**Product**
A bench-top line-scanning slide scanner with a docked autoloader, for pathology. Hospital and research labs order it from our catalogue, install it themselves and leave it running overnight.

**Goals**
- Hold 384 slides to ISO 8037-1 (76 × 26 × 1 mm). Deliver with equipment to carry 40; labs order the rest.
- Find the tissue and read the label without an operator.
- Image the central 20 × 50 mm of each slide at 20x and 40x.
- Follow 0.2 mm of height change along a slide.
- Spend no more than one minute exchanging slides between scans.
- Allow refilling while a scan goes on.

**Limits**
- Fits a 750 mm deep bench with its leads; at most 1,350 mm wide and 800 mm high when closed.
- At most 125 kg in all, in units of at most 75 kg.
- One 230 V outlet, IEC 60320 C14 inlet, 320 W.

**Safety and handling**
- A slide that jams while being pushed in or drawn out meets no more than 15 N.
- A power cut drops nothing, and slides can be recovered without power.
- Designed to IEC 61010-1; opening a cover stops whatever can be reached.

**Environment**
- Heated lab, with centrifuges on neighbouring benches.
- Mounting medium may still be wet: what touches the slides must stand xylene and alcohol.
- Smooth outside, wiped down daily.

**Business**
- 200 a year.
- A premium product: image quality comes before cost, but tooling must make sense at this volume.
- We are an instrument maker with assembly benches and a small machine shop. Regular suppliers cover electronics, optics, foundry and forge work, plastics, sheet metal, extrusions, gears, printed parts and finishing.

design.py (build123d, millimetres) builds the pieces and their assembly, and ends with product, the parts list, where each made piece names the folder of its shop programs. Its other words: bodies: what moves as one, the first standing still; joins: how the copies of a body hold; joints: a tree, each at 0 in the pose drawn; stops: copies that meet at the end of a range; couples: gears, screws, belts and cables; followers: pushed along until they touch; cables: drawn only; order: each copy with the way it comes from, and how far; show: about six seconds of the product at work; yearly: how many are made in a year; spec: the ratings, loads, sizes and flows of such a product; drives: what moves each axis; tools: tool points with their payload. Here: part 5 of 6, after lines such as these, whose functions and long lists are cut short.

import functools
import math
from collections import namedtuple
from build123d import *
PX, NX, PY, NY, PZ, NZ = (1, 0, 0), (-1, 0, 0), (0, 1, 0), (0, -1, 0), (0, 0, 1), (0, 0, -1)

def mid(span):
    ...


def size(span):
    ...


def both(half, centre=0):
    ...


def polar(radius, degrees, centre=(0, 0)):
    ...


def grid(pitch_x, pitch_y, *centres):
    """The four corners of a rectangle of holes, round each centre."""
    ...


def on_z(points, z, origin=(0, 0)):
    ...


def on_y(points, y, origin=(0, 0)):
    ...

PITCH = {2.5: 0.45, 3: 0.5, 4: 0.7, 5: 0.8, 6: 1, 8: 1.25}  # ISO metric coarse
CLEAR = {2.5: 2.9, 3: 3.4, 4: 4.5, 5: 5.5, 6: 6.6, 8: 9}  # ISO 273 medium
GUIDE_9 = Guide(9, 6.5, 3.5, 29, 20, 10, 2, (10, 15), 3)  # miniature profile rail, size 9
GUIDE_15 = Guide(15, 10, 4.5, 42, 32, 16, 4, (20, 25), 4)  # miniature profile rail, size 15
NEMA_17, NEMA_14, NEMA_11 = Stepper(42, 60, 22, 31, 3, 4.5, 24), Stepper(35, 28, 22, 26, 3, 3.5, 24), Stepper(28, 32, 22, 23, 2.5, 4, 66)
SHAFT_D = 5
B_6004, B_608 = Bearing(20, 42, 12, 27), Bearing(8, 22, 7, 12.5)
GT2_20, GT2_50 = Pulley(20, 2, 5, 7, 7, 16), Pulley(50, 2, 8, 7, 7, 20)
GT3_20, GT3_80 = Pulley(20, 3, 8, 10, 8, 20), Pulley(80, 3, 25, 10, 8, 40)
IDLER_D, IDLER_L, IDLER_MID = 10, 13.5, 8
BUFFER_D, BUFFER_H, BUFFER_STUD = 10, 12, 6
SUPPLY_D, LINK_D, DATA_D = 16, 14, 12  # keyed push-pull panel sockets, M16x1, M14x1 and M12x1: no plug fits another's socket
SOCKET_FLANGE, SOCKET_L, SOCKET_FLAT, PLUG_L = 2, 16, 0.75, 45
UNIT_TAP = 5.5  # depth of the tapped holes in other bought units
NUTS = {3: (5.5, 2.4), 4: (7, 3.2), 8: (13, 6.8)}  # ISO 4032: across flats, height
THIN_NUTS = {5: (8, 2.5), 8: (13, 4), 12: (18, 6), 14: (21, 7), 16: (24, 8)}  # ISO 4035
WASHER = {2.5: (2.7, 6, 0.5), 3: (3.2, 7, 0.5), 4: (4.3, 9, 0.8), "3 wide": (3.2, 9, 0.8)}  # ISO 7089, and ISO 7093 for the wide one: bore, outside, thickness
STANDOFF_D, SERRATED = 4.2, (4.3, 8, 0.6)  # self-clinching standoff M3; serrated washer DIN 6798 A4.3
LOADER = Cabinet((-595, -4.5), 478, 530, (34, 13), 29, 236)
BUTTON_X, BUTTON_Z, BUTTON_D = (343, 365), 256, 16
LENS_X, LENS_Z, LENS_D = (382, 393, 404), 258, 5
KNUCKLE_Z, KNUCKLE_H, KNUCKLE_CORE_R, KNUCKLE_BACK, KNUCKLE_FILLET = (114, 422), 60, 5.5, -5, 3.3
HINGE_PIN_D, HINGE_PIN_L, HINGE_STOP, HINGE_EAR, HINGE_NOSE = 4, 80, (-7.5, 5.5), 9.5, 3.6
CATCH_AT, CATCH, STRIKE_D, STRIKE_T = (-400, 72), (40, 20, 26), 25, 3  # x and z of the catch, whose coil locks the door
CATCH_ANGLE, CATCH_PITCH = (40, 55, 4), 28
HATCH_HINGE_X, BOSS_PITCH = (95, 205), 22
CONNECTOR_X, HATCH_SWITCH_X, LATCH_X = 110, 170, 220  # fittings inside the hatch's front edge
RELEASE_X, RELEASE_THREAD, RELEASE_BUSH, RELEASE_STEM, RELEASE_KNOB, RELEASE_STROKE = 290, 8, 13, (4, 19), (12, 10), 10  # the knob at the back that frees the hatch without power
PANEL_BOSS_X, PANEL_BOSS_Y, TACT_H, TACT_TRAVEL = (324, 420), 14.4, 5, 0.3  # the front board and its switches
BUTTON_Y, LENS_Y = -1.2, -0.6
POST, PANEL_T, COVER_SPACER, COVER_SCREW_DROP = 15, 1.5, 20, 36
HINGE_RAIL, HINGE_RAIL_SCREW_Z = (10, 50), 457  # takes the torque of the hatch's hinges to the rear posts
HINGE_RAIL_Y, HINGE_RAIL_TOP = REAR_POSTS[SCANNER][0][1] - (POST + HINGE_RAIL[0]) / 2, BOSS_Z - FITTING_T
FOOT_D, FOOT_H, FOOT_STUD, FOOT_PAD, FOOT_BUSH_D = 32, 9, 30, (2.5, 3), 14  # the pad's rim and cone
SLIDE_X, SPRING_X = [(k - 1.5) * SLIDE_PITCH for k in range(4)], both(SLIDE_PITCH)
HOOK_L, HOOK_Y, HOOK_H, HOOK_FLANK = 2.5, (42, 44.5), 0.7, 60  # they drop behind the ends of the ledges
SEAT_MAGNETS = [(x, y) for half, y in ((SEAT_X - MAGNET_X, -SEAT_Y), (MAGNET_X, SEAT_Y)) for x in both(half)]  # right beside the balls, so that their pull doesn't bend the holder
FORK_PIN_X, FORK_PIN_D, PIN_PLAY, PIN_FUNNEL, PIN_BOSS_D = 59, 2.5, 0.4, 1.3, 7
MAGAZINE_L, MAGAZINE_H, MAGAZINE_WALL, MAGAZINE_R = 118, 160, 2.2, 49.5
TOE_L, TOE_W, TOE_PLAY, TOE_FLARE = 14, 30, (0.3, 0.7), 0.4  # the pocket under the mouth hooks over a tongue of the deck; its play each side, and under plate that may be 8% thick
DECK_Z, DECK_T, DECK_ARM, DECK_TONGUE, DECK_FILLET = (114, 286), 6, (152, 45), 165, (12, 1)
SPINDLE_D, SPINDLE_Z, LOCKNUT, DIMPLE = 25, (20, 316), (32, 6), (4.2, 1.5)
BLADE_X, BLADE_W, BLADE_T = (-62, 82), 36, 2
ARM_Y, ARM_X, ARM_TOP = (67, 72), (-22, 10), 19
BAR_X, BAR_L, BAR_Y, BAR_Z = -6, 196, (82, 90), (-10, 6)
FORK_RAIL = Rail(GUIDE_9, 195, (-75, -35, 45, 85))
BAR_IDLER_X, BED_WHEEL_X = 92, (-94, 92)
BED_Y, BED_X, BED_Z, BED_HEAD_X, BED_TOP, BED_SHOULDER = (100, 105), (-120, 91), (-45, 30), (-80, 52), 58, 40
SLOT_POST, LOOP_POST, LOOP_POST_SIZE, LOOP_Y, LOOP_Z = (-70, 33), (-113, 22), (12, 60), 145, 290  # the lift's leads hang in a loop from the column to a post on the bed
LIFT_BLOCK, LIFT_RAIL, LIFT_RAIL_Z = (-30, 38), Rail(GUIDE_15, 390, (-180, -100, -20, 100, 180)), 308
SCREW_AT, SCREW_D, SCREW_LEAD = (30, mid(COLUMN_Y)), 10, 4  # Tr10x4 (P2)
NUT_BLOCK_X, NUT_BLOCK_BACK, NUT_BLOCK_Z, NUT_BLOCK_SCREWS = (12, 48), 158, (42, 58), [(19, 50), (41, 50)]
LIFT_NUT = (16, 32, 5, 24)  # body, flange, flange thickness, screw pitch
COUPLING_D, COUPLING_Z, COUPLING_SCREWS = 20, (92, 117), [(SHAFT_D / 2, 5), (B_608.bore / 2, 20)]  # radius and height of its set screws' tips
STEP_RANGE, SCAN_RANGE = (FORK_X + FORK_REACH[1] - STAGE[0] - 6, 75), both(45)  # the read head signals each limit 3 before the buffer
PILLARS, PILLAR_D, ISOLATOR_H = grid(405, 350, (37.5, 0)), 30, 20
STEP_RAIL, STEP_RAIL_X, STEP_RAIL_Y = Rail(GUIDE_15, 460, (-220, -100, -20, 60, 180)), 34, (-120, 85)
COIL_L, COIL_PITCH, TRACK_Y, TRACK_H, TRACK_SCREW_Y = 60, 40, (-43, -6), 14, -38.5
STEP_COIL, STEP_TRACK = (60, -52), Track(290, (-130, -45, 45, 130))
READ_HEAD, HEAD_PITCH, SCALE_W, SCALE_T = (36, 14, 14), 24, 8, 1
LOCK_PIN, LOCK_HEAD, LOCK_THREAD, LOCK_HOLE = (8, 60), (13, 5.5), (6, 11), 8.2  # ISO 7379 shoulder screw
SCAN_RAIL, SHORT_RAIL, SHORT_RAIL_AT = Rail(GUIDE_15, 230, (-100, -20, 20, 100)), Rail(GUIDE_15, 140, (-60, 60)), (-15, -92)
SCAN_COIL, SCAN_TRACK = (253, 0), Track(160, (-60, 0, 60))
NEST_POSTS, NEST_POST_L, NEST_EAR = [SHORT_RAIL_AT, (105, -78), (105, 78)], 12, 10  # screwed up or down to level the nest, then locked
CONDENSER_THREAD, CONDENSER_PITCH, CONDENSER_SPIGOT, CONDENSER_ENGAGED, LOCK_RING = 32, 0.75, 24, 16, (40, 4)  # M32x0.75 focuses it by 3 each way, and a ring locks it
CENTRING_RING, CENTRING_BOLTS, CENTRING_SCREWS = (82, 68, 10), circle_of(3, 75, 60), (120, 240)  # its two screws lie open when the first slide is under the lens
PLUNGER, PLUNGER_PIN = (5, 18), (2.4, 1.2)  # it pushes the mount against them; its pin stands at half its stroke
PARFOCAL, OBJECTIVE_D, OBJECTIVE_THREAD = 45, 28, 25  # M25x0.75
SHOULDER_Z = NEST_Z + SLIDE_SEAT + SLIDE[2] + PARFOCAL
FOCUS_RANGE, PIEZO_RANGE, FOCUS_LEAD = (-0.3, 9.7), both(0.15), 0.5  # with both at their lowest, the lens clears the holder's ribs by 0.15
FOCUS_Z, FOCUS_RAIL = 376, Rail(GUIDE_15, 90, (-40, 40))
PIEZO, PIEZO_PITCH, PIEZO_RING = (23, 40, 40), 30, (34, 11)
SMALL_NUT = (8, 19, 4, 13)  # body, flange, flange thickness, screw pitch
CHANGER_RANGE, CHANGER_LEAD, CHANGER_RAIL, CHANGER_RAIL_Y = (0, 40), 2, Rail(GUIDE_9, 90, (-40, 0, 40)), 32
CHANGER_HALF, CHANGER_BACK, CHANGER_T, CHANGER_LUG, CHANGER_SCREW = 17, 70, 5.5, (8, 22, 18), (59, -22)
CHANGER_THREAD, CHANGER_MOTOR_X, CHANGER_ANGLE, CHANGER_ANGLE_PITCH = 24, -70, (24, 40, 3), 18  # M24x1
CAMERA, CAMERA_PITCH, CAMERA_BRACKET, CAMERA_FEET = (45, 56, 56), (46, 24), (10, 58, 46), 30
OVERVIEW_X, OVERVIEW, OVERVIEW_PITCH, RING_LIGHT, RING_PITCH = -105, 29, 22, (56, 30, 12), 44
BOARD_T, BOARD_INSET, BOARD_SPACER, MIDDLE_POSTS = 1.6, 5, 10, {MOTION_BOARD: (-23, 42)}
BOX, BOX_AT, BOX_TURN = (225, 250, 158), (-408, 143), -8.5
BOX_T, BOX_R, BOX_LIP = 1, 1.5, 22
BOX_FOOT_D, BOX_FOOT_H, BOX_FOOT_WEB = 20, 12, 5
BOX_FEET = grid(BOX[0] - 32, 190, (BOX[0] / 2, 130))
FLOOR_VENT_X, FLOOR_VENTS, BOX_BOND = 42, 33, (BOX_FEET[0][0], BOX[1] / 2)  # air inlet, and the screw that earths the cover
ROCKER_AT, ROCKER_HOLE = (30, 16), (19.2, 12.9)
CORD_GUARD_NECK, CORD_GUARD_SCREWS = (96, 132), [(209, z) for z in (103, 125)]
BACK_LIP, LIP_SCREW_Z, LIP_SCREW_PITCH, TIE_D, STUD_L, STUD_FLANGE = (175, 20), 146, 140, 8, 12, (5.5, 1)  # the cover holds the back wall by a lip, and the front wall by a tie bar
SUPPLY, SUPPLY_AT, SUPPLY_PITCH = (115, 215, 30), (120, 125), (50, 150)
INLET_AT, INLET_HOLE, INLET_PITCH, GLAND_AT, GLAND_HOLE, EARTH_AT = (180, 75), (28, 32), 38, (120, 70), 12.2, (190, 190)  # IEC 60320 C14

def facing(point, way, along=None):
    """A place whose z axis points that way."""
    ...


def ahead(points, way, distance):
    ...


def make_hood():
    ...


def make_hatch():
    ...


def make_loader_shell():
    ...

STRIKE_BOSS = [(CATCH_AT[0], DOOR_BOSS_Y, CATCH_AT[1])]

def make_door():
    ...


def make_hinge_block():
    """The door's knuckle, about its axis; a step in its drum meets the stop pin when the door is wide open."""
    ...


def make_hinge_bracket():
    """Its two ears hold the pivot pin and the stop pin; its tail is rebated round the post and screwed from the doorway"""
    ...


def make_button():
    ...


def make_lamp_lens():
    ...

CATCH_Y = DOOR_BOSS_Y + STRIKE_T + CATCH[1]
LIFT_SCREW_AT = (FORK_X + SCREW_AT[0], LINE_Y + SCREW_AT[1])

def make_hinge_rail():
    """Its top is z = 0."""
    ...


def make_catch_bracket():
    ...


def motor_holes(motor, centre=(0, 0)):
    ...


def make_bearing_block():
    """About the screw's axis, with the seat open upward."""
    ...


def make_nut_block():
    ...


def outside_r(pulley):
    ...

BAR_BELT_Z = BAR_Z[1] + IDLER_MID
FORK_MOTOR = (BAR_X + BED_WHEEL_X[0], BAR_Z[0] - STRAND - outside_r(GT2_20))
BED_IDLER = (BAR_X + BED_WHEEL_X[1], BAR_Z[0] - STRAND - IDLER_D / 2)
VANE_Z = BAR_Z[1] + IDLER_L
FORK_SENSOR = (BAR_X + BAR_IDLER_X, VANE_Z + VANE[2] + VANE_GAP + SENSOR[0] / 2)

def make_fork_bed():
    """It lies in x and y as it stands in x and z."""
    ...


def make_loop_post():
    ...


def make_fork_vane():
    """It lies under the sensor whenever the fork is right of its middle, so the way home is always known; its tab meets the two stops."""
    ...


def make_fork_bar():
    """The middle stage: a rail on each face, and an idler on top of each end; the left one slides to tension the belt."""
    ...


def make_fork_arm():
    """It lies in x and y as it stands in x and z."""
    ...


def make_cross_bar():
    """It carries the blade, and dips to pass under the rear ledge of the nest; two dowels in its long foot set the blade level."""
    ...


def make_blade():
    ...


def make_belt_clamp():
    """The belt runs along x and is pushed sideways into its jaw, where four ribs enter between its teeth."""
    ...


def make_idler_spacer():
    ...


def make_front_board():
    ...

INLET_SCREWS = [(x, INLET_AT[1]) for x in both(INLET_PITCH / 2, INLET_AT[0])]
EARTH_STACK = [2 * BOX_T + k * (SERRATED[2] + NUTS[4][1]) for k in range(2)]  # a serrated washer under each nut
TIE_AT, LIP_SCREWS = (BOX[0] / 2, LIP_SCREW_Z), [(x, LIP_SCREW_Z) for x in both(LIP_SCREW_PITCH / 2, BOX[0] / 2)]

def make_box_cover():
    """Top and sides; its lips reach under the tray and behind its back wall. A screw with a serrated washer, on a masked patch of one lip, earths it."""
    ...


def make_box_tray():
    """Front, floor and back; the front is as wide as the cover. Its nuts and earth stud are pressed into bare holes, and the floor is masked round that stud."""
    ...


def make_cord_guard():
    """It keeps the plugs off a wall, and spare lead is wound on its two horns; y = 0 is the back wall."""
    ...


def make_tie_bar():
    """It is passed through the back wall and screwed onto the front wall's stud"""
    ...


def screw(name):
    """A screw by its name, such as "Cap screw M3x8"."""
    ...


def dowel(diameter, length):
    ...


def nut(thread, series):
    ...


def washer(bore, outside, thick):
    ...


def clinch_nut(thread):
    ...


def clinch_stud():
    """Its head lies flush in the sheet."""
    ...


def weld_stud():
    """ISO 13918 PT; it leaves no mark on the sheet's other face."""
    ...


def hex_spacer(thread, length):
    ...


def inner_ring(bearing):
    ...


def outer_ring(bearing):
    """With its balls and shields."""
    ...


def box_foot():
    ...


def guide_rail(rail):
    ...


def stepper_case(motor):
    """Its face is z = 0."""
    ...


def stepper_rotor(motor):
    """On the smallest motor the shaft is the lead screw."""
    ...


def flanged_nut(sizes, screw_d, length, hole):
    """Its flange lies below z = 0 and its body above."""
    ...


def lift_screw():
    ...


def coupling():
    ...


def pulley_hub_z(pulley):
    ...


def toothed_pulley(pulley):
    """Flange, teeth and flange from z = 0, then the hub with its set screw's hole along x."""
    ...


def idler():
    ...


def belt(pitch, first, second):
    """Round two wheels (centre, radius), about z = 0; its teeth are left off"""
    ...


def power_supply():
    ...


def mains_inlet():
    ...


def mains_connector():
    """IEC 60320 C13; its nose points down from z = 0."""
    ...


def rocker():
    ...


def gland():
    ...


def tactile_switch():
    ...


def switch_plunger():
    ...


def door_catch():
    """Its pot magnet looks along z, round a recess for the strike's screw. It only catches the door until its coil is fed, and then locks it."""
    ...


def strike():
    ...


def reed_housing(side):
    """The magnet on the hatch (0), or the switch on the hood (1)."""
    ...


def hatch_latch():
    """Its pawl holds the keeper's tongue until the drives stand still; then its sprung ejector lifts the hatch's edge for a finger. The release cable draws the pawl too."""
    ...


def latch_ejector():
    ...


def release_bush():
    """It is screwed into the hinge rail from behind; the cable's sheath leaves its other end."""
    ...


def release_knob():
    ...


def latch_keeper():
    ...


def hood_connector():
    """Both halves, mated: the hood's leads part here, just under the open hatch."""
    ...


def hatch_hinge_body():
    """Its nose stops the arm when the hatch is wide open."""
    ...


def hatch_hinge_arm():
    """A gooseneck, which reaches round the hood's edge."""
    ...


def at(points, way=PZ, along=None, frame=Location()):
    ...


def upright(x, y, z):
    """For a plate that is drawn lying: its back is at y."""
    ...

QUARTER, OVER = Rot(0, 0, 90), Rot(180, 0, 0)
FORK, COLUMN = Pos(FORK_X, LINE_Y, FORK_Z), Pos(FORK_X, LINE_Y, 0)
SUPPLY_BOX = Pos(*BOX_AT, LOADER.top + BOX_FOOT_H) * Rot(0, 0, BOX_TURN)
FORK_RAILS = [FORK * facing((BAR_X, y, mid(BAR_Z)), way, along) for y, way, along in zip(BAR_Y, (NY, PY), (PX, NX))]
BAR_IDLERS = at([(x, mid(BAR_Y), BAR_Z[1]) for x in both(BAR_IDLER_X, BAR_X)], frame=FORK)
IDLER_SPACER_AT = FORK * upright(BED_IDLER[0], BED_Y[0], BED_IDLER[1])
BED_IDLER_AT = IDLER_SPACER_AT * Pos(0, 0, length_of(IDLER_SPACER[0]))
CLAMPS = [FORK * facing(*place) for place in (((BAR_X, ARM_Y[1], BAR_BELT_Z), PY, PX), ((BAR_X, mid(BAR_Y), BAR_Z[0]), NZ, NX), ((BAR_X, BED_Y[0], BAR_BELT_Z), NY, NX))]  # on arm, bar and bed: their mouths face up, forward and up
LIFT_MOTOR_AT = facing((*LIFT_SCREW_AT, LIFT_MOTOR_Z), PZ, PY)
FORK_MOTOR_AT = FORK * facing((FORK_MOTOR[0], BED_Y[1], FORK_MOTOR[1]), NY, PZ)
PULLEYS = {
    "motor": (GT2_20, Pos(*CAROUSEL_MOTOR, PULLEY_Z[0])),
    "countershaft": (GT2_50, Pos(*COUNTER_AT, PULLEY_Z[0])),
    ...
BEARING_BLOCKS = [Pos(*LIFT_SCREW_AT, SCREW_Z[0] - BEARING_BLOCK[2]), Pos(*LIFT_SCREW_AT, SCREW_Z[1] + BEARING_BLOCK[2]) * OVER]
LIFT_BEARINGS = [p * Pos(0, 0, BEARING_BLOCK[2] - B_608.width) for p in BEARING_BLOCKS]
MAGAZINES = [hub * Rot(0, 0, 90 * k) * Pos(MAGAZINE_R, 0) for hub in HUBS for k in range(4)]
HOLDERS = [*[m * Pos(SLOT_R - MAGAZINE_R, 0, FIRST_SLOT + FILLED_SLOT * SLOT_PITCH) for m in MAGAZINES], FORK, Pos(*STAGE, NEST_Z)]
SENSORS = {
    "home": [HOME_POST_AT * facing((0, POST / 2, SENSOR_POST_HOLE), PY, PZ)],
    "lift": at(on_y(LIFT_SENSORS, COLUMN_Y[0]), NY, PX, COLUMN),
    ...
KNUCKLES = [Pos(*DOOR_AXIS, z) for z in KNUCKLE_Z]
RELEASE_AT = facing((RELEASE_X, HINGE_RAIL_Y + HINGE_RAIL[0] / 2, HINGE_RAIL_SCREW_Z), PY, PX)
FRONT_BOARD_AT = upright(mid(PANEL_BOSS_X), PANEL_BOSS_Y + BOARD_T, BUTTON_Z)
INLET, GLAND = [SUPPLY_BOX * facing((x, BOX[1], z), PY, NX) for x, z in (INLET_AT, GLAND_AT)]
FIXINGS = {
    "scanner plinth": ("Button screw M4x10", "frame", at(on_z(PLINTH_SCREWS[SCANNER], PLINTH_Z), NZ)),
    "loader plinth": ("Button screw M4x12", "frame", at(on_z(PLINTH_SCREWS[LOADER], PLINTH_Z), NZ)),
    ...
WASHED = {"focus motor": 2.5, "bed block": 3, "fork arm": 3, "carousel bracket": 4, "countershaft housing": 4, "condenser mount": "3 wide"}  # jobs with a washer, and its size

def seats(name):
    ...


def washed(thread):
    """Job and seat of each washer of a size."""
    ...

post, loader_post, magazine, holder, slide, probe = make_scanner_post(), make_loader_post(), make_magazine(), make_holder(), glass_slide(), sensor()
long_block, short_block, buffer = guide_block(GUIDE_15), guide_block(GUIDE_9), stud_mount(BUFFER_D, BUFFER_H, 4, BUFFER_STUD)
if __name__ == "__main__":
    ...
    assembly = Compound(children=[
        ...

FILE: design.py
        LIFT_MOTOR_AT * stepper_case(NEMA_17),  # Lift motor-1
        LIFT_MOTOR_AT * stepper_rotor(NEMA_17),  # Lift rotor-1
        Pos(*LIFT_SCREW_AT, COUPLING_Z[0]) * coupling(),  # Coupling-1
        Pos(*LIFT_SCREW_AT) * lift_screw(),  # Lift screw-1
        *[p * make_bearing_block() for p in BEARING_BLOCKS],  # Bearing block
        *[p * outer_ring(B_608) for p in LIFT_BEARINGS],  # Lift bearing
        *[p * inner_ring(B_608) for p in LIFT_BEARINGS],  # Lift bearing inner ring
        FORK * Pos(*SCREW_AT, NUT_BLOCK_Z[0]) * flanged_nut(LIFT_NUT, SCREW_D, size(NUT_BLOCK_Z), CLEAR[3]),  # Lift nut-1
        FORK * Pos(0, 0, NUT_BLOCK_Z[0]) * make_nut_block(),  # Nut block-1
        # fork
        FORK * upright(0, BED_Y[1], 0) * make_fork_bed(),  # Fork bed-1
        FORK_MOTOR_AT * stepper_case(NEMA_14),  # Fork motor-1
        FORK_MOTOR_AT * stepper_rotor(NEMA_14),  # Fork rotor-1
        PULLEYS["fork"][1] * toothed_pulley(GT2_20),  # Fork pulley-1
        IDLER_SPACER_AT * make_idler_spacer(),  # Idler spacer-1
        *[p * idler() for p in (BED_IDLER_AT, *BAR_IDLERS)],  # Idler
        FORK * upright(0, mid(BAR_Y), 0) * belt(2, (FORK_MOTOR, outside_r(GT2_20)), (BED_IDLER, IDLER_D / 2)),  # Bed belt-1
        FORK * Pos(0, mid(BAR_Y), BAR_BELT_Z) * belt(2, *[((x, 0), IDLER_D / 2) for x in both(BAR_IDLER_X, BAR_X)]),  # Bar belt-1
        *[p * make_belt_clamp() for p in CLAMPS],  # Belt clamp
        BAR_IDLERS[0] * Pos(0, 0, -size(BAR_Z)) * OVER * nut(3, NUTS),  # Idler nut-1
        FORK * upright(FORK_SENSOR[0], BED_Y[0], FORK_SENSOR[1]) * hex_spacer(3, BOARD_SPACER),  # Sensor spacer-1
        SENSORS["fork"][0] * probe,  # Fork sensor-1
        SENSORS["slot"][0] * probe,  # Slot sensor-1
        FORK * facing((LOOP_POST[0], BED_Y[1], LOOP_POST[1]), PY, PX) * make_loop_post(),  # Loop post-1
        FORK * Pos(BAR_X, mid(BAR_Y), mid(BAR_Z)) * make_fork_bar(),  # Fork bar-1
        FORK * Pos(BAR_X, mid(BAR_Y), VANE_Z) * make_fork_vane(),  # Fork vane-1
        *[p * guide_rail(FORK_RAIL) for p in FORK_RAILS],  # Fork rail
        *[p * short_block for p in FORK_RAILS],  # Fork block
        FORK * upright(0, ARM_Y[1], 0) * make_fork_arm(),  # Fork arm-1
        FORK * make_cross_bar(),  # Cross bar-1
        FORK * Pos(0, 0, -BLADE_T) * make_blade(),  # Blade-1
        *[FORK * Pos(x, 0, -BLADE_T) * dowel(FORK_PIN_D, 2 * BLADE_T) for x in both(FORK_PIN_X)],  # Fork pin
        # loader shell and door
        Location() * make_loader_shell(),  # Loader shell-1
        Location() * make_door(),  # Door-1
        *[p * make_hinge_block() for p in KNUCKLES],  # Hinge block
        *[p * make_hinge_bracket() for p in KNUCKLES],  # Hinge bracket
        *[p * Pos(0, 0, KNUCKLE_H / 2 - HINGE_PIN_L / 2) * dowel(HINGE_PIN_D, HINGE_PIN_L) for p in KNUCKLES],  # Hinge pin
        *[p * Pos(*HINGE_STOP, KNUCKLE_H / 2 - HINGE_PIN_L / 2) * dowel(HINGE_PIN_D, HINGE_PIN_L) for p in KNUCKLES],  # Stop pin
        Pos(CATCH_AT[0], CATCH_Y, LOADER.floor) * QUARTER * make_catch_bracket(),  # Catch bracket-1
        upright(CATCH_AT[0], CATCH_Y, CATCH_AT[1]) * door_catch(),  # Door catch-1

        facing(STRIKE_BOSS[0], PY) * strike(),  # Strike-1
        # hood and hatch
        Location() * make_hood(),  # Hood-1
        Location() * make_hatch(),  # Hatch-1
        Pos(0, HINGE_RAIL_Y, HINGE_RAIL_TOP) * make_hinge_rail(),  # Hinge rail-1
        *[Pos(x, 0) * hatch_hinge_body() for x in HATCH_HINGE_X],  # Hatch hinge
        *[Pos(x, 0) * hatch_hinge_arm() for x in HATCH_HINGE_X],  # Hatch hinge arm
        Pos(HATCH_SWITCH_X, PANEL_BOSS_Y) * reed_housing(0),  # Hatch magnet-1
        Pos(HATCH_SWITCH_X, PANEL_BOSS_Y) * reed_housing(1),  # Hatch switch-1
        Pos(LATCH_X, PANEL_BOSS_Y) * hatch_latch(),  # Hatch latch-1
        Pos(LATCH_X, PANEL_BOSS_Y) * latch_ejector(),  # Latch ejector-1
        Pos(LATCH_X, PANEL_BOSS_Y) * latch_keeper(),  # Latch keeper-1
        RELEASE_AT * release_bush(),  # Release bush-1
        RELEASE_AT * release_knob(),  # Release knob-1
        Pos(CONNECTOR_X, PANEL_BOSS_Y) * hood_connector(),  # Hood connector-1
        *[facing((x, BUTTON_Y, BUTTON_Z), PY) * make_button() for x in BUTTON_X],  # Button
        *[facing((x, LENS_Y, LENS_Z), PY) * make_lamp_lens() for x in LENS_X],  # Lamp lens
        FRONT_BOARD_AT * make_front_board(),  # Front board-1
        *[upright(x, PANEL_BOSS_Y, BUTTON_Z) * tactile_switch() for x in BUTTON_X],  # Tactile switch
        *[upright(x, PANEL_BOSS_Y, BUTTON_Z) * switch_plunger() for x in BUTTON_X],  # Switch plunger
        # supply box
        SUPPLY_BOX * make_box_tray(),  # Box tray-1
        SUPPLY_BOX * make_box_cover(),  # Box cover-1
        *[SUPPLY_BOX * Pos(*p, -BOX_FOOT_H) * box_foot() for p in BOX_FEET],  # Box foot
        *[SUPPLY_BOX * Pos(*p, 2 * BOX_T) * clinch_nut(4) for p in (*BOX_FEET, BOX_BOND)],  # Floor clinch nut
        *[p * clinch_nut(3) for p in at(on_y(INLET_SCREWS + CORD_GUARD_SCREWS, BOX[1] - BOX_T), NY, frame=SUPPLY_BOX)],  # Inlet clinch nut
        *[p * clinch_nut(4) for p in at(on_y(LIP_SCREWS, BOX[1] - BOX_T), NY, frame=SUPPLY_BOX)],  # Lip clinch nut
        SUPPLY_BOX * facing(on_y([TIE_AT], BOX_T)[0], PY) * weld_stud(),  # Tie stud-1
        SUPPLY_BOX * facing(on_y([TIE_AT], BOX_T + STUD_FLANGE[1])[0], PY) * make_tie_bar(),  # Tie bar-1
        SUPPLY_BOX * Pos(0, BOX[1]) * make_cord_guard(),  # Cord guard-1
        SUPPLY_BOX * Pos(*SUPPLY_AT, 2 * BOX_T) * power_supply(),  # Power supply-1
        SUPPLY_BOX * Pos(*EARTH_AT, BOX_T) * clinch_stud(),  # Earth stud-1
        *[SUPPLY_BOX * Pos(*EARTH_AT, z + SERRATED[2]) * nut(4, NUTS) for z in EARTH_STACK],  # Earth nut
        *[SUPPLY_BOX * Pos(*p) * washer(*SERRATED) for p in [*[(*EARTH_AT, z) for z in EARTH_STACK], (*BOX_BOND, -SERRATED[2])]],  # Serrated washer
        SUPPLY_BOX * upright(ROCKER_AT[0], 0, ROCKER_AT[1]) * rocker(),  # Mains switch-1
        INLET * mains_inlet(),  # Mains inlet-1
        INLET * Pos(0, 4, 3) * mains_connector(),  # Mains connector-1
        GLAND * gland(),  # Gland-1
        GLAND * Pos(0, 0, -BOX_T) * OVER * nut(12, THIN_NUTS),  # Gland nut-1
        # washers and screws
        *[p * washer(*WASHER[2.5]) for _, p in washed(2.5)],  # Washer M2.5
        *[p * washer(*WASHER[3]) for _, p in washed(3)],  # Washer M3
        *[p * washer(*WASHER[4]) for _, p in washed(4)],  # Washer M4
        *[p * washer(*WASHER["3 wide"]) for _, p in washed("3 wide")],  # Washer M3 wide
        *[p * screw("Button screw M3x6") for p in seats("Button screw M3x6")],  # Button screw M3x6
        *[p * screw("Button screw M3x8") for p in seats("Button screw M3x8")],  # Button screw M3x8
        *[p * screw("Button screw M3x12") for p in seats("Button screw M3x12")],  # Button screw M3x12
        *[p * screw("Button screw M3x16") for p in seats("Button screw M3x16")],  # Button screw M3x16
        *[p * screw("Button screw M3x20") for p in seats("Button screw M3x20")],  # Button screw M3x20
        *[p * screw("Button screw M4x5") for p in seats("Button screw M4x5")],  # Button screw M4x5
        *[p * screw("Button screw M4x6") for p in seats("Button screw M4x6")],  # Button screw M4x6
        *[p * screw("Button screw M4x8") for p in seats("Button screw M4x8")],  # Button screw M4x8
        *[p * screw("Button screw M4x10") for p in seats("Button screw M4x10")],  # Button screw M4x10
        *[p * screw("Button screw M4x12") for p in seats("Button screw M4x12")],  # Button screw M4x12
        *[p * screw("Button screw M4x25") for p in seats("Button screw M4x25")],  # Button screw M4x25
        *[p * screw("Button screw M4x40") for p in seats("Button screw M4x40")],  # Button screw M4x40
        *[p * screw("Cap screw M2.5x6") for p in seats("Cap screw M2.5x6")],  # Cap screw M2.5x6
        *[p * screw("Cap screw M2.5x12") for p in seats("Cap screw M2.5x12")],  # Cap screw M2.5x12
        *[p * screw("Cap screw M2.5x14") for p in seats("Cap screw M2.5x14")],  # Cap screw M2.5x14
        *[p * screw("Cap screw M3x6") for p in seats("Cap screw M3x6")],  # Cap screw M3x6
        *[p * screw("Cap screw M3x8") for p in seats("Cap screw M3x8")],  # Cap screw M3x8
        *[p * screw("Cap screw M3x10") for p in seats("Cap screw M3x10")],  # Cap screw M3x10
        *[p * screw("Cap screw M3x12") for p in seats("Cap screw M3x12")],  # Cap screw M3x12
        *[p * screw("Cap screw M3x14") for p in seats("Cap screw M3x14")],  # Cap screw M3x14
        *[p * screw("Cap screw M3x16") for p in seats("Cap screw M3x16")],  # Cap screw M3x16
        *[p * screw("Cap screw M3x20") for p in seats("Cap screw M3x20")],  # Cap screw M3x20
        *[p * screw("Cap screw M3x25") for p in seats("Cap screw M3x25")],  # Cap screw M3x25
        *[p * screw("Cap screw M3x35") for p in seats("Cap screw M3x35")],  # Cap screw M3x35
        *[p * screw("Cap screw M3x50") for p in seats("Cap screw M3x50")],  # Cap screw M3x50
        *[p * screw("Cap screw M4x10") for p in seats("Cap screw M4x10")],  # Cap screw M4x10
        *[p * screw("Cap screw M4x12") for p in seats("Cap screw M4x12")],  # Cap screw M4x12
        *[p * screw("Cap screw M4x16") for p in seats("Cap screw M4x16")],  # Cap screw M4x16
        *[p * screw("Cap screw M4x25") for p in seats("Cap screw M4x25")],  # Cap screw M4x25
        *[p * screw("Cap screw M4x30") for p in seats("Cap screw M4x30")],  # Cap screw M4x30
        *[p * screw("Cap screw M4x55") for p in seats("Cap screw M4x55")],  # Cap screw M4x55
        *[p * screw("Cap screw M5x10") for p in seats("Cap screw M5x10")],  # Cap screw M5x10
        *[p * screw("Cap screw M5x12") for p in seats("Cap screw M5x12")],  # Cap screw M5x12
        *[p * screw("Cap screw M5x16") for p in seats("Cap screw M5x16")],  # Cap screw M5x16
        *[p * screw("Cap screw M5x20") for p in seats("Cap screw M5x20")],  # Cap screw M5x20
        *[p * screw("Cap screw M6x16") for p in seats("Cap screw M6x16")],  # Cap screw M6x16
        *[p * screw("Cap screw M6x20") for p in seats("Cap screw M6x20")],  # Cap screw M6x20
        *[p * screw("Cap screw M6x25") for p in seats("Cap screw M6x25")],  # Cap screw M6x25
        *[p * screw("Cap screw M6x60") for p in seats("Cap screw M6x60")],  # Cap screw M6x60
        *[p * screw("Cap screw M8x20") for p in seats("Cap screw M8x20")],  # Cap screw M8x20
        *[p * screw("Cap screw M8x55") for p in seats("Cap screw M8x55")],  # Cap screw M8x55
        *[p * screw("Set screw M3x6") for p in seats("Set screw M3x6")],  # Set screw M3x6
        *[p * screw("Set screw M4x5") for p in seats("Set screw M4x5")],  # Set screw M4x5
        *[p * screw("Set screw M4x8") for p in seats("Set screw M4x8")],  # Set screw M4x8
        *[p * screw("Set screw M4x10") for p in seats("Set screw M4x10")],  # Set screw M4x10
        *[p * screw("Tapping screw 3.5x9.5") for p in seats("Tapping screw 3.5x9.5")],  # Tapping screw 3.5x9.5
        *[p * screw("Tapping screw 3.5x13") for p in seats("Tapping screw 3.5x13")],  # Tapping screw 3.5x13
        *[p * dowel(3, 8) for p in seats("Dowel pin 3x8")],  # Dowel pin 3x8
        *[p * dowel(3, 10) for p in seats("Dowel pin 3x10")],  # Dowel pin 3x10
        *[p * dowel(4, 12) for p in seats("Dowel pin 4x12")],  # Dowel pin 4x12
        *[p * dowel(5, 16) for p in seats("Dowel pin 5x16")],  # Dowel pin 5x16
    ])


# ================================================================ product
COUNT = {
    "Foot": 8, "Foot nut": 8, "Foot bush": 8, "Dock pin": 2, "Dock bush": 4, "Scanner post": 3, "Loader post": 4, "Cover spacer": 4, "Fan": 2, "Fan filter": 2, "Fan grille": 2, "Fan nut": 8, "Panel socket": 2, "Socket nut": 2, "Plug": 2,
    "Board spacer": 4, "Board standoff": 14, "Stepper board": 2, "Servo amplifier": 2, "Pillar": 4, "Isolator": 4, "Step rail": 2, "Step block": 4, "Step buffer": 2, "Scan block": 2, "Scan buffer": 2, "Nest post": 3,
    "Changer sensor": 2, "Spindle bearing": 2, "Spindle bearing inner ring": 2, "Countershaft bearing": 2, "Countershaft bearing inner ring": 2, "Deck": 2, "Hub": 2, "Cross pin": 2,
    "Lift buffer": 2, "Lift sensor": 2, "Bearing block": 2, "Lift bearing": 2, "Lift bearing inner ring": 2, "Fork rail": 2, "Fork pin": 2, "Hinge block": 2, "Hinge bracket": 2, "Hinge pin": 2,
    "Stop pin": 2, "Hatch hinge": 2, "Hatch hinge arm": 2, "Button": 2, "Lamp lens": 3, "Tactile switch": 2, "Switch plunger": 2, "Box foot": 4, "Earth nut": 2, "Floor clinch nut": 5, "Inlet clinch nut": 4,
    "Lip clinch nut": 2, "Nest locknut": 3, "Seat ball": 3, "Nest magnet": 4, "Magazine": 8, "Magazine magnet": 8, "Deck magnet": 8, "Holder": 10, "Slide spring": 20, "Holder magnet": 40,
}


def some(name, first, last):
    return [f"{name}-{k}" for k in range(first, last + 1)]


def every(*names):
    """Copies by their own name, by the name of their piece, or by the job that screws do."""
    out = []
    for name in names:
        if name in FIXINGS:
            kind, _, places = FIXINGS[name]
            before = sum(len(FIXINGS[job][2]) for job in list(FIXINGS)[: list(FIXINGS).index(name)] if FIXINGS[job][0] == kind)
            out += some(kind, before + 1, before + len(places))
        else:
            out += [name] if name[-1].isdigit() else some(name, 1, COUNT.get(name, 1))
    return out


def washers(job):
    return [f"Washer M{WASHED[job]}-{k}" for k, (user, _) in enumerate(washed(WASHED[job]), 1) if user == job] if job in WASHED else []


def body(name, *members):
    return {name: every(*members, *[copy for job, (_, rides, _) in FIXINGS.items() if rides == name for copy in (job, *washers(job))])}


def joined(kind, first, second):
    first, second = every(first), every(second)
    return [[a, second[k * len(second) // len(first)], kind] for k, a in enumerate(first)]


def loaded(holder):
    return some("Slide", 4 * holder - 3, 4 * holder)


def holding(first, last):
    """Holders, with all that they carry."""
    return [copy for name, each in (("Holder", 1), ("Slide", 4), ("Slide spring", 2), ("Holder magnet", 4)) for copy in some(name, each * (first - 1) + 1, each * last)]


def start(*names):
    return [{"put": every(*names)}]


def put(way, travel, *names):
    return [{"put": every(*names), "from": list(way), "travel": travel}]


def led(path, *names):
    """Along several straight moves, counted from their place outward."""
    return [{"put": every(*names), "path": [[round(v, 4) for v in move] for move in path]}]


def screwed(*jobs):
    way = lambda job: [round(v, 4) for v in Plane(FIXINGS[job][2][0]).z_dir]
    return [put(way(job), float(FIXINGS[job][0].split("x")[1]) + 5, *copies)[0] for job in jobs for copies in (washers(job), [job]) if copies]


def group(name, way, travel, *steps, **more):
    return [{"group": name, "steps": sum(steps, [])}, {"put": ["@" + name], "from": list(way), "travel": travel, **more}]


def led_group(name, path, *steps, **more):
    return [{"group": name, "steps": sum(steps, [])}, {"put": ["@" + name], "path": [[round(v, 4) for v in move] for move in path], **more}]


def wound(name):
    """The belts are closed loops, slipped on slack and then tensioned"""
    return [{"put": every(name), "in_place": "wound"}]


def made(material, finish, *names, **more):
    return {name: {"folder": name.lower().replace(" ", "_"), "material": material, "finish": finish, **more} for name in names}


def bought(name, what, finish=None, grams=None, threads=(), **more):
    return {name: {"bought": what, **{key: value for key, value in dict(finish=finish, grams=grams, threads=list(threads)).items() if value}, **more}}


def threads(points, way, d, length, male=False, pitch=None):
    return [{"male": male, "d": d, "pitch": pitch or PITCH[d], "from": list(p), "to": list(q)} for p, q in zip(points, ahead(points, way, length))]


ORIGIN = [(0, 0, 0)]
WHITE, GREY, NAVY, DARK, STEEL, ALUMINIUM, BLACK = "#e4e4da paint", "#aeb4b6 paint", "#171c33 paint", "black plastic", "steel", "aluminium", "black anodised aluminium"
STANDARDS = {"Cap": "ISO4762", "Button": "ISO7380", "Set": "ISO4026", "Tapping": "TAPPING", "Dowel": "ISO2338"}


def guide_unit(rail_name, block_name, rail):
    what, (per_metre, block_grams) = f"miniature linear guide, size {rail.guide.rail_w}, {rail.length} mm", {GUIDE_9: (380, 16), GUIDE_15: (1060, 59)}[rail.guide]
    taps = threads(on_z(grid(*rail.guide.holes), rail.guide.height), NZ, 3, rail.guide.tap)
    return bought(rail_name, what, STEEL, round(per_metre * rail.length / 1000)) | bought(block_name, what, STEEL, block_grams, taps)


def stepper_unit(case, rotor, what, motor, grams):
    return bought(case, what, "black paint", grams[0], threads(on_z(motor_holes(motor), 0), NZ, motor.screw, motor.tap)) | bought(rotor, what, STEEL, grams[1])


def screw_stepper(axis, lead):
    what = f"NEMA 11 stepper motor 24 V 8 W with lead screw {SHAFT_D} x {lead} and nut"
    taps = threads([(0, y, 0) for y in both(SMALL_NUT[3] / 2)], NZ, 2.5, SMALL_NUT[2])
    return stepper_unit(f"{axis} motor", f"{axis} screw", what, NEMA_11, (95, 30)) | bought(f"{axis} nut", what, "bronze", 10, taps)


def linear_motor(axis, track):
    what, taps = f"ironless linear motor 24 V 40 W, 30 N, {track.length} mm track", threads([(x, 0, GUIDE_15.height) for x in both(COIL_PITCH / 2)], NZ, 3, UNIT_TAP)
    return bought(f"{axis} magnet track", what, STEEL, 3 * track.length) | bought(f"{axis} coil", what, DARK, 60, taps)


def encoder(axis, travel):
    taps = threads([(x, 0, 0) for x in both(HEAD_PITCH / 2)], PZ, 3, UNIT_TAP)
    return bought(f"{axis} read head", "optical read head 5 V 0.5 W with index and limits", DARK, 12, taps) | bought(f"{axis} scale", f"glass scale for {size(travel)} mm", "gold", 5, material="glass")


def pulley_unit(name, pulley, grams):
    tap = threads([(pulley.hub_d / 2, 0, pulley_hub_z(pulley))], NX, 4, (pulley.hub_d - pulley.bore) / 2)
    return bought(name, f"GT{pulley.pitch} toothed pulley, {pulley.teeth} teeth, bore {pulley.bore}", ALUMINIUM, grams, tap)


def socket_unit(name, thread, poles):
    return bought(name, f"keyed push-pull panel socket M{thread}, {poles}", "chrome", thread + 2, threads(ORIGIN, NZ, thread, SOCKET_L, True, 1))


def spacer_unit(name, d, length):
    return bought(name, f"hexagon spacer M{d} x {length}, male-female", "brass", d, threads(ORIGIN, NZ, d, 2 * d, True) + threads([(0, 0, length)], NZ, d, 2 * d))


PIECES = {}
for entry in [
    made("HIPS", WHITE, "Hood", "Loader shell"), made("ABS", WHITE, "Hatch"), made("ABS", GREY, "Door"), made("HIPS", NAVY, "Scanner plinth", "Loader plinth"),
    made("ABS", "dark grey plastic", "Magazine"), made("PPS-GF40", "dark grey plastic", "Holder"), made("PA12", "white plastic", "Belt clamp"), made("acetal (POM)", DARK, "Button"), made("acrylic", "#30343a plastic", "Lamp lens"),
    made("mild steel S235", "zinc steel", "Scanner chassis", "Dock plate"), made("steel DC01", "zinc steel", "Carousel motor bracket", "Fork vane", "Cord guard"), made("spring steel", "blackened steel", "Slide spring", flexible=True),
    made("steel DC01", WHITE, "Scanner rear panel", "Loader rear panel"), made("steel DC01", "#eceef0 paint", "Box tray", "Box cover"),
    made("stainless steel 304", "stainless steel", "Blade", "Debris tray"), made("steel C45", "blackened steel", "Spindle", "Countershaft", "Spindle sleeve", "Countershaft sleeve", "Focus stop"),
    made("aluminium A356", "aluminium", "Optical base", "Bridge"), made("aluminium 6061-T6", WHITE, "Hinge block"),
    made("aluminium 6061-T6", BLACK, "Step table", "Scan table", "Nest", "Stop block", "Loop bracket", "Focus slide", "Changer slide", "Changer motor bracket", "Optics deck", "Lens tube", "Camera bracket", "Condenser mount", "Centring ring", "Heat sink"),
    made("aluminium 6061-T6", ALUMINIUM, "Loader base", "Scanner post", "Loader post", "Sensor post", "Pillar", "Spindle housing", "Spindle spacer", "Countershaft housing", "Countershaft spacer", "Hub", "Deck",
         "Lift column", "Lift motor bracket", "Bearing block", "Nut block", "Fork bed", "Fork bar", "Fork arm", "Cross bar", "Idler spacer", "Hinge bracket", "Catch bracket", "Hinge rail", "Post shoe", "Dock bush",
         "Foot bush", "Loop post", "Tie bar"),
    made("FR4", "green", "Motion board", "Stepper board", "Lamp board", "Front board"),
    *[bought(kind, STANDARDS[kind.split()[0]] + " " + kind.split()[-1]) for kind, _, _ in FIXINGS.values()],
    *[bought(f"Washer M{thread}", f"ISO7089 M{thread}") for thread in (2.5, 3, 4)], bought("Washer M3 wide", "wide washer ISO 7093, 3.2 x 9", "zinc steel", 0.35, material="steel"),
    *[bought(name, what) for name, what in {
        "Idler nut": "ISO4032 M3", "Foot nut": "ISO4035 M8", "Fan nut": "ISO4032 M4", "Earth nut": "ISO4032 M4", "Countershaft nut": "ISO4035 M8", "Socket nut": "ISO4035 M14x1", "Gland nut": "ISO4035 M12x1.5",
        "Supply socket nut": "ISO4035 M16x1", "Data socket nut": "ISO4035 M12x1", "Nest locknut": "ISO4035 M5", "Board standoff": "STANDOFF M3x10", "Earth stud": "STUD M4x12", "Lip clinch nut": "CLINCH M4",
        "Seat ball": "BALL 4", "Holder magnet": "MAGNET 4x1", "Nest magnet": "MAGNET 4x3", "Magazine magnet": "MAGNET 6x2", "Deck magnet": "MAGNET 10x3",
        "Dock pin": "ISO2338 8x16", "Cross pin": "ISO2338 5x40", "Fork pin": "ISO2338 2.5x4", "Hinge pin": "ISO2338 4x80", "Stop pin": "ISO2338 4x80", "Floor clinch nut": "CLINCH M4", "Inlet clinch nut": "CLINCH M3",
        "Spindle bearing": "BEARING 6004", "Spindle bearing inner ring": "BEARING 6004", "Countershaft bearing": "BEARING 608", "Countershaft bearing inner ring": "BEARING 608",
        "Lift bearing": "BEARING 608", "Lift bearing inner ring": "BEARING 608", "Gland": "GLAND M12"}.items()],
    bought("Transport pin", "shoulder screw ISO 7379, 8 x 60, M6", "blackened steel", 31, threads(ORIGIN, NZ, *LOCK_THREAD, True), material="steel"),
    bought("Mains switch", "SWITCH rocker", "#0c3a2c plastic"),  # the two-pole kind for the same cut-out
    bought("Foot", "levelling foot 32 with hexagon, stud M8 x 30", DARK, 30, threads([(0, 0, FOOT_H)], PZ, 8, FOOT_STUD, True)),
    bought("Tie stud", "weld stud M4 x 12, ISO 13918", STEEL, 1.2, threads([(0, 0, STUD_FLANGE[1])], PZ, 4, STUD_L - STUD_FLANGE[1], True), material="steel"), bought("Serrated washer", "serrated lock washer DIN 6798 A4.3", "zinc steel", 0.2, material="steel"), bought("Lead clamp", "screw-down clamp for four leads", DARK, 2),
    bought("Isolator", "vibration isolator 30 x 20, M8 male-female", DARK, 40, threads(ORIGIN, NZ, 8, 16, True) + threads([(0, 0, ISOLATOR_H)], NZ, 8, 9)),
    *[bought(f"{axis} buffer", "buffer 10 x 12, stud M4", DARK, 3, threads(ORIGIN, NZ, 4, BUFFER_STUD, True)) for axis in ("Scan", "Lift")],
    bought("Step buffer", "buffer 15 x 15, stud M4", DARK, 6, threads(ORIGIN, NZ, 4, BUFFER_STUD, True)), spacer_unit("Nest post", 5, NEST_POST_L),
    bought("Box foot", "instrument foot 20 x 12", DARK, 4), spacer_unit("Board spacer", 3, BOARD_SPACER), spacer_unit("Sensor spacer", 3, BOARD_SPACER), spacer_unit("Cover spacer", 4, COVER_SPACER),
    bought("Spindle locknut", "shaft locknut KM4", STEEL, 20, threads(ORIGIN, PZ, B_6004.bore, LOCKNUT[1], pitch=1)),
    bought("Slide", "microscope slide 76 x 26 x 1", "clear", 5, material="glass", prop=True),
    guide_unit("Step rail", "Step block", STEP_RAIL), guide_unit("Scan rail", "Scan block", SCAN_RAIL), guide_unit("Short scan rail", "Short scan block", SHORT_RAIL), guide_unit("Focus rail", "Focus block", FOCUS_RAIL),
    guide_unit("Changer rail", "Changer block", CHANGER_RAIL), guide_unit("Lift rail", "Lift block", LIFT_RAIL), guide_unit("Fork rail", "Fork block", FORK_RAIL),
    linear_motor("Step", STEP_TRACK), linear_motor("Scan", SCAN_TRACK), encoder("Step", STEP_RANGE), encoder("Scan", SCAN_RANGE), screw_stepper("Focus", FOCUS_LEAD), screw_stepper("Changer", CHANGER_LEAD),
    stepper_unit("Carousel motor", "Carousel rotor", "NEMA 17 stepper motor 24 V 20 W, 0.45 Nm, with encoder", NEMA_17, (340, 80)),
    stepper_unit("Lift motor", "Lift rotor", "NEMA 17 stepper motor 24 V 30 W, 0.45 Nm, 2 A, 1.5 mH, with encoder", NEMA_17, (340, 80)),
    stepper_unit("Fork motor", "Fork rotor", "NEMA 14 stepper motor 24 V 10 W, 0.18 Nm", NEMA_14, (120, 30)),
    bought("Lift screw", "lead screw Tr10x4 (P2) with nut", STEEL, 220), bought("Lift nut", "lead screw Tr10x4 (P2) with nut", "bronze", 45),
    bought("Coupling", "beam coupling 5 to 8", ALUMINIUM, 18, [t for r, z in COUPLING_SCREWS for t in threads([(r, 0, z)], PX, 4, COUPLING_D / 2 - r)]),
    pulley_unit("Motor pulley", GT2_20, 6), pulley_unit("Fork pulley", GT2_20, 6), pulley_unit("Countershaft pulley", GT2_50, 25), pulley_unit("Pinion pulley", GT3_20, 14), pulley_unit("Spindle pulley", GT3_80, 150),
    bought("Idler", "idler 10 with ball bearings", ALUMINIUM, 3),
    *[bought(name, what, "black rubber", grams, material="rubber") for name, what, grams in (("Motor belt", "toothed belt GT2 280 x 6", 3), ("Spindle belt", "toothed belt GT3 420 x 9", 10), ("Bed belt", "toothed belt GT2 410 x 6", 4), ("Bar belt", "toothed belt GT2 406 x 6", 4))],
    *[bought(f"{job} sensor", "inductive proximity sensor 24 V 0.3 W", DARK, 4) for job in ("Home", "Lift", "Fork", "Focus", "Changer")], bought("Slot sensor", "reflective optical sensor 24 V 0.4 W", DARK, 4),
    bought("Piezo positioner", "piezo actuator for objectives, 300 um, with capacitive sensor", ALUMINIUM, 130),
    bought("Piezo ring", "piezo actuator for objectives, 300 um, with capacitive sensor", ALUMINIUM, 20, threads([(0, 0, SHOULDER_Z)], PZ, OBJECTIVE_THREAD, PIEZO_RING[1], pitch=0.75)),
    bought("Objective", "objective 20x / 0.75", "chrome", 150, threads(ORIGIN, PZ, OBJECTIVE_THREAD, 5, True, 0.75)),
    bought("Changer lens", "2x afocal telescope in its cell", BLACK, 40, threads(ORIGIN, PZ, CHANGER_THREAD, CHANGER_T - 0.5, True, 1)),
    bought("Tube lens", "achromat f 200", "clear", 14, material="glass"), bought("Mirror cube", "fold mirror in cube 44", BLACK, 160),
    bought("Condenser", "Koehler condenser NA 0.65, working distance 12, with collector and two irises", BLACK, 140, threads(ORIGIN, PZ, CONDENSER_THREAD, CONDENSER_SPIGOT, True, CONDENSER_PITCH)),
    bought("Condenser lock ring", "slotted lock ring M32x0.75", BLACK, 5, threads(ORIGIN, PZ, CONDENSER_THREAD, LOCK_RING[1], pitch=CONDENSER_PITCH)),
    bought("Centring plunger", "spring plunger M5 x 18, stroke 2.3, 6 to 20 N", STEEL, 2, threads([(0, 0, PLUNGER_PIN[1])], PZ, *PLUNGER, True), material="steel"),
    bought("Line camera", "colour line camera 24 V 4 W", BLACK, 220, threads(on_z(grid(*CAMERA_PITCH), 0), PZ, 3, UNIT_TAP)),
    bought("Overview camera", "overview camera with lens 5 V 2 W", BLACK, 60, threads([(0, y, 0) for y in both(OVERVIEW_PITCH / 2)], PZ, 3, UNIT_TAP)),
    bought("Backlight", "diffuse white LED backlight 24 V 3 W", "white plastic", 70), bought("Ring light", "LED ring light 24 V 2 W", BLACK, 45), bought("Lamp LED", "white power LED 700 mA 2 W on star", "white plastic", 2),
    bought("Fan", "fan 80 x 25, 24 V 2 W", DARK, 80), bought("Fan filter", "fan guard with filter, 80", DARK, 20), bought("Fan grille", "finger grille for fan, 80", DARK, 8),
    socket_unit("Supply socket", SUPPLY_D, "2 poles, 20 A"), socket_unit("Panel socket", LINK_D, "8 poles, 7 A"), socket_unit("Data socket", DATA_D, "16 poles"),
    bought("Supply plug", "keyed push-pull plug, 2 poles", "chrome", 28), bought("Plug", "keyed push-pull plug, 8 poles", "chrome", 22), bought("Hood connector", "keyed in-line connector, 10 poles, on its bracket", DARK, 8),
    bought("Servo amplifier", "servo amplifier 24 V, 3 A, loss 3 W", ALUMINIUM, 220), bought("Piezo amplifier", "piezo amplifier 24 V, loss 5 W", ALUMINIUM, 280),
    bought("Power supply", "enclosed power supply 230 V to 24 V 320 W, with fan", ALUMINIUM, 900, threads(on_z(grid(*SUPPLY_PITCH), 0), PZ, 4, UNIT_TAP)),
    bought("Mains inlet", "mains inlet IEC 60320 C14 with fuse and filter", DARK, 45), bought("Mains connector", "mains lead with connector IEC 60320 C13", DARK, 30),
    *[bought(name, "tactile switch 6 x 6 x 5, 4 N", DARK, 0.2) for name in ("Tactile switch", "Switch plunger")],
    bought("Door catch", "electromagnetic door lock 24 V 3 W, 150 N, with 10 N catch and reed switch", DARK, 90, threads([(x, 0, 0) for x in both(CATCH_PITCH / 2)], PZ, 3, UNIT_TAP)),
    bought("Strike", "armature disc 25 for door lock", "zinc steel", 11, material="steel"), bought("Hatch magnet", "magnet in housing", DARK, 6), bought("Hatch switch", "reed switch in housing", DARK, 5),
    *[bought(name, "solenoid latch 24 V 8 W with 30 N spring ejector and cable override", STEEL, grams) for name, grams in (("Hatch latch", 60), ("Latch ejector", 4))], bought("Latch keeper", "keeper for solenoid latch", STEEL, 18),
    bought("Release bush", "Bowden release cable with pull knob", STEEL, 15, threads(ORIGIN, NZ, RELEASE_THREAD, HINGE_RAIL[0], True)), bought("Release knob", "Bowden release cable with pull knob", DARK, 4),
    # The hatch weighs 3.3 Nm on its hinges: the ejector lifts it with 17 N, and 2 N bring it down.
    *[bought(name, "concealed gooseneck torque hinge 2 Nm", STEEL, grams) for name, grams in (("Hatch hinge", 90), ("Hatch hinge arm", 110))],
]:
    PIECES |= entry

BOX_BACK, BOX_FRONT = (*polar(1, 90 + BOX_TURN), 0), (*polar(1, BOX_TURN - 90), 0)
FORK_HOLDER, NEST_HOLDER = len(HOLDERS) - 1, len(HOLDERS)


def filled(k, path=[(0, 0, 10)]):
    """A holder with its slides; the path is given as the holder lies."""
    turned_with = lambda moves: [tuple(Plane(HOLDERS[k - 1]).from_local_coords(move) - HOLDERS[k - 1].position) for move in moves]
    its = lambda name, each: some(name, each * (k - 1) + 1, each * k)
    steps = start(f"Holder-{k}"), put(NZ, 5, *its("Holder magnet", len(SEAT_MAGNETS))), led(turned_with([(0, 0.2, 0), (0, 0, 10)]), *loaded(k)), put(PZ, 10, *its("Slide spring", len(SPRING_X)))
    return led_group(f"holder {k}", turned_with(path), *steps)


def hooked_on(m):
    """A magazine is pushed in with its back raised, and let down on its peg."""
    place = Plane(MAGAZINES[m - 1])
    tilt = {"at": list(place.from_local_coords((DECK_TONGUE - MAGAZINE_R, 0, 0))), "axis": [round(v) for v in place.y_dir], "angle": 1.5}
    steps = start(f"Magazine-{m}"), put(NZ, 5, f"Magazine magnet-{m}"), filled(m, [(0, 0, 1.5 * HOOK_H), (130, 0, 0)])
    return led_group(f"magazine {m}", [tuple(place.x_dir * TOE_L), (0, 0, 200)], *steps, turn=tilt)


def tier(k, job, *more):
    steps = start(f"Deck-{k}"), put(PZ, 10, *some("Deck magnet", 4 * k - 3, 4 * k)), screwed(f"{job} dowels"), put(PZ, 20, f"Hub-{k}"), screwed(job, *more)
    return sum([hooked_on(m) for m in range(4 * k - 3, 4 * k + 1)], group(job, PZ, 220, *steps) + put(PX, 45, f"Cross pin-{k}"))


def feet(first, last):
    return [step for k in range(first, last + 1) for step in group(f"foot {k}", NZ, 35, start(f"Foot-{k}"), put(PZ, 35, f"Foot nut-{k}"), put(PZ, 30, f"Foot bush-{k}"))]


def bearing_unit(shaft, nut):
    rings = lambda k: (f"{shaft} bearing-{k}", f"{shaft} bearing inner ring-{k}")
    steps = start(f"{shaft} housing"), put(NZ, 45, *rings(2)), put(NZ, 35, f"{shaft} spacer", f"{shaft} sleeve"), put(NZ, 20, *rings(1)), put(PZ, 60, shaft), put(NZ, 15, nut)
    return group(f"{shaft} unit", PZ, 20, *steps) + screwed(f"{shaft.lower()} housing")


def bearing_block(k, way, travel):
    return group(f"bearing block {k}", way, travel, start(f"Bearing block-{k}"), put((PZ, NZ)[k - 1], 10, f"Lift bearing-{k}", f"Lift bearing inner ring-{k}"))


def rear(name, k, fan_job, panel_job, *more):
    return group(name, PZ, 500, start(name), put(PY, 20, f"Panel socket-{k}"), put(NY, 20, f"Socket nut-{k}"), put(NY, 20, f"Fan-{k}"), put(NY, 20, f"Fan grille-{k}"), put(PY, 20, f"Fan filter-{k}"),
                 screwed(fan_job), put(NY, 15, *some("Fan nut", 4 * k - 3, 4 * k)), *more) + screwed(panel_job) + put(PY, 20, *some("Cover spacer", 2 * k - 1, 2 * k))

STAGE_STEPS = [
    start("Optical base"), screwed("step rail dowels"), put(PZ, 20, "Transport pin", "Centring ring"), screwed("centring ring"),
    put(PZ, 70, "Condenser mount"), put(PX, 20, "Centring plunger"), screwed(*[f"centring at {a} degrees" for a in CENTRING_SCREWS], "condenser mount"),
    group("condenser unit", PZ, 30, start("Condenser"), put(NZ, 25, "Condenser lock ring")), put(PZ, 20, "Backlight"), screwed("backlight"),
    group("lamp", NZ, 20, start("Heat sink"), put(PZ, 10, "Lamp LED"), screwed("led")), screwed("heat sink"),
    put(PZ, 30, "Step rail", "Step block"), screwed("step rails"), put(PZ, 30, "Step magnet track", "Step coil"), screwed("step track"), put(PZ, 20, "Step scale", "Lead clamp-1", *some("Stop block", 1, 2)),
    screwed("stop blocks", "base clamp"), put(PX, 10, "Step buffer-1"), put(NX, 10, "Step buffer-2"),
    group("step carriage", PZ, 60, start("Step table"), screwed("step block dowels", "scan rail dowels"), put(NZ, 20, "Step read head", "Stop block-3"), put(PZ, 20, "Scan read head"), put(PY, 20, "Loop bracket"),
          screwed("step head", "scan head", "striker", "loop bracket"), put(PZ, 20, *some("Lead clamp", 2, 3)), screwed("table clamps")), screwed("step table"),
    put(PZ, 30, "Scan rail", "Scan block"), put(PZ, 30, "Short scan rail", "Short scan block"), screwed("scan rails"), put(PZ, 30, "Scan magnet track", "Scan coil"), screwed("scan track"), put(PZ, 20, "Scan buffer"),
    group("scan carriage", PZ, 30, start("Scan table"), screwed("scan block dowels"), put(NZ, 10, "Scan scale")), screwed("scan table"),
    *[group(f"nest post {k}", PZ, 20, start(f"Nest post-{k}"), put(NZ, 10, f"Nest locknut-{k}")) for k in (1, 2, 3)],
    group("nest", PZ, 20, start("Nest"), put(PZ, 10, "Seat ball", "Nest magnet")), screwed("nest"), filled(NEST_HOLDER),
]
DECK_STEPS = [
    start("Optics deck"), screwed("cube dowels"), put(NZ, 20, "Changer rail", "Changer block"), put(NZ, 20, "Changer sensor"), screwed("changer rail", "changer sensors"),
    put(NZ, 20, "Changer slide"), screwed("changer slide"), put(NZ, 15, "Changer lens"),
    group("changer drive", NX, 100, start("Changer motor bracket"), put(NX, 100, "Changer motor", "Changer screw", "Changer nut"), screwed("changer motor")), screwed("changer bracket", "changer nut"),
    put(PZ, 80, "Focus motor", "Focus screw", "Focus nut"), screwed("focus motor"), put(PZ, 25, "Overview camera"), screwed("overview camera"), put(NZ, 20, "Ring light"), screwed("ring light"),
    put(PZ, 50, "Mirror cube"), screwed("mirror cube"), group("tube", PX, 30, start("Lens tube"), put(NX, 20, "Tube lens")),
    group("camera", PX, 30, start("Camera bracket"), put(PX, 20, "Line camera"), screwed("line camera")), screwed("camera bracket"),
]
BRIDGE_STEPS = [
    start("Bridge"), screwed("bridge dowels", "optics dowels", "focus rail dowels"), put(NX, 30, "Focus rail", "Focus block"), put(NX, 20, "Focus sensor"), screwed("focus rail", "focus sensor"),
    group("focus carriage", NX, 30, start("Focus slide"), screwed("focus block dowels", "piezo dowels")), screwed("focus slide"),
    put(NX, 30, "Piezo positioner", "Piezo ring"), screwed("piezo"), put(NZ, 20, "Objective"), group("optics", PZ, 70, *DECK_STEPS), screwed("optics deck", "focus nut"),
]
FORK_STEPS = [
    start("Fork bed"), screwed("lift block dowels", "bed dowels", "fork stops"), put(PY, 30, "Fork motor", "Fork rotor"), screwed("fork motor"), put(NY, 25, "Fork pulley"), screwed("fork pulley"), put(NY, 20, "Idler spacer", "Belt clamp-3"), put(NY, 20, "Idler-1"),
    screwed("bed idler", "bed clamp"),
    group("middle stage", NY, 40, start("Fork bar"), put(NY, 20, "Fork rail-1", "Fork block-1"), put(PY, 20, "Fork rail-2", "Fork block-2"), put(NZ, 20, "Belt clamp-2"),
          screwed("front fork rail", "rear fork rail", "bar clamp")), screwed("bed block"), wound("Bed belt"),
    group("tine", NY, 40, start("Fork arm"), screwed("arm dowels", "cross bar dowels"), put(PY, 20, "Belt clamp-1"), put(NY, 20, "Cross bar"), screwed("arm clamp", "cross bar"), put(PZ, 10, "Blade"), screwed("blade"), put(PZ, 10, "Fork pin")), screwed("fork arm"),
    # The bar belt is laid round its loose idlers and pushed down into both clamps before the vane covers it.
    put(PZ, 20, "Idler-2", "Idler-3"), wound("Bar belt"), put(PZ, 20, "Fork vane"), screwed("sliding idler", "fixed idler"), led([(0, 0, -4), (0, -30, 0)], "Idler nut"),
    put(NY, 20, "Sensor spacer"), put(NY, 20, "Fork sensor"), screwed("fork sensor"), put(NY, 20, "Sensor post-2"), screwed("slot post"), put(NZ, 10, "Slot sensor"), screwed("slot sensor"),
    put(PY, 20, "Loop post"), screwed("loop post"), put(NX, 20, "Lead clamp-5"), screwed("post clamp"),
]
LIFT_STEPS = [
    start("Lift column"), screwed("column dowels", "lift rail dowels"), put(NY, 30, "Lift rail", "Lift block"), put(NY, 20, "Lift buffer", "Lift sensor"), put(NX, 20, "Lead clamp-4"), screwed("lift rail", "lift sensors", "column clamp"),
    put(PX, 30, "Lift motor bracket"), screwed("lift bracket"), put(NZ, 40, "Lift motor", "Lift rotor"), screwed("lift motor"), put(PZ, 30, "Coupling"),
    # Both bearings are pressed onto the screw on the bench, by a sleeve on the inner ring, with the screw's other end on the anvil.
    led_group("screw and nut", [(0, 0, 15), (60, 0, 0)], start("Lift screw", "Lift nut"), put(PZ, 160, "Nut block"), screwed("lift nut"), bearing_block(1, NZ, 35), bearing_block(2, PZ, 20)),
    screwed("bearing blocks", "coupling"),
    group("fork carriage", NY, 80, *FORK_STEPS), screwed("lift block", "nut block"),
]
LOADER_STEPS = [
    start("Loader base"), put(NZ, 240, "Loader plinth"), screwed("loader plinth"), feet(5, 8), put(NZ, 10, *some("Dock bush", 1, 2)),
    put(PZ, 20, "Post shoe"), put(PZ, 20, "Loader post", "Sensor post-1"), screwed("loader posts", "post shoe"), put(PY, 20, "Home sensor"), screwed("home sensor"),
    group("catch", PZ, 60, start("Catch bracket"), put(NY, 20, "Door catch"), screwed("catch")), screwed("catch bracket"), put(PZ, 20, "Debris tray", "Board spacer"), screwed("debris tray"),
    put(PZ, 20, "Stepper board-2"), screwed("loader board"), bearing_unit("Spindle", "Spindle locknut"), bearing_unit("Countershaft", "Countershaft nut"),
    put(PZ, 45, "Countershaft pulley"), put(PZ, 30, "Pinion pulley"), put(PZ, 250, "Spindle pulley"), screwed("countershaft pulleys", "spindle pulley"),
    group("carousel drive", PZ, 60, start("Carousel motor bracket"), put(PZ, 30, "Carousel motor", "Carousel rotor"), screwed("carousel motor"), put(NZ, 25, "Motor pulley"), screwed("motor pulley")), screwed("carousel bracket"),
    wound("Motor belt"), wound("Spindle belt"), group("lift", PZ, 30, *LIFT_STEPS), screwed("column"), tier(1, "lower deck", "home flag"), tier(2, "upper deck"),
    filled(FORK_HOLDER), rear("Loader rear panel", 2, "loader fan", "loader panel"),
]
DOOR_STEPS = [
    # Each hinge is pinned on the bench, slid into its notch through the doorway and screwed to the post from there.
    *[led_group(f"hinge {k}", [(-40, 0, 0), (0, -120, 0)], start(f"Hinge bracket-{k}"), put(NY, 30, f"Hinge block-{k}"), put(PZ, 85, f"Hinge pin-{k}", f"Stop pin-{k}")) for k in (1, 2)],
    led([(-55, 0, 0), (0, -120, 0)], "hinge brackets"), group("loader door", NY, 160, start("Door"), put(PY, 20, "Strike"), screwed("strike")),
    *[led([(0, 120, 0), (0, 0, rise), (110, 0, 0), (0, 0, 300)], *every("hinge blocks")[k : k + 2]) for k, rise in ((0, 200), (2, -100))],
]
HOOD_STEPS = [
    start("Hood"), put(PY, 20, "Button", "Lamp lens"), group("front panel", PY, 20, start("Front board"), put(NY, 10, "Tactile switch", "Switch plunger")), screwed("front board"),
    group("hinges", NZ, 30, start("Hinge rail"), put(PZ, 20, "Hatch hinge", "Hatch hinge arm"), screwed("hatch hinges")), screwed("hood fittings"), put(PY, 55, "Release bush", "Release knob"),
    put(PY, 20, "Hatch switch", "Hood connector", "Hatch latch", "Latch ejector"), screwed("hood edge"),
    group("hatch", PZ, 260, start("Hatch"), put(PY, 20, "Hatch magnet", "Latch keeper"), screwed("hatch edge")), screwed("hatch fittings"),
]
BOX_STEPS = [
    start("Box tray"), put(BOX_BACK, 15, "Tie stud"), put(PZ, 10, "Floor clinch nut"), put(NZ, 15, "Earth stud"), put(BOX_FRONT, 15, "Inlet clinch nut", "Lip clinch nut"), put(PZ, 40, "Power supply"), screwed("power supply"),
    *[put(PZ, 15, f"{name}-{k}") for k in (1, 2) for name in ("Serrated washer", "Earth nut")],
    put(BOX_FRONT, 25, "Mains switch"), put(BOX_BACK, 50, "Mains inlet", "Gland"), screwed("inlet"), put(BOX_FRONT, 15, "Gland nut"), put(BOX_BACK, 260, "Tie bar"), put(BOX_BACK, 260, "Box cover"),
    put(NZ, 15, "Box foot", "Serrated washer-3"), put(BOX_BACK, 15, "Cord guard"), screwed("box feet", "cover bond", "back lip", "cord guard"),
]
PANEL_STEPS = [
    put(PY, 20, "Supply socket", "Data socket", "Board standoff"), put(NY, 20, "Supply socket nut", "Data socket nut", "Motion board", "Stepper board-1", "Lamp board"), screwed("scanner boards"),
]
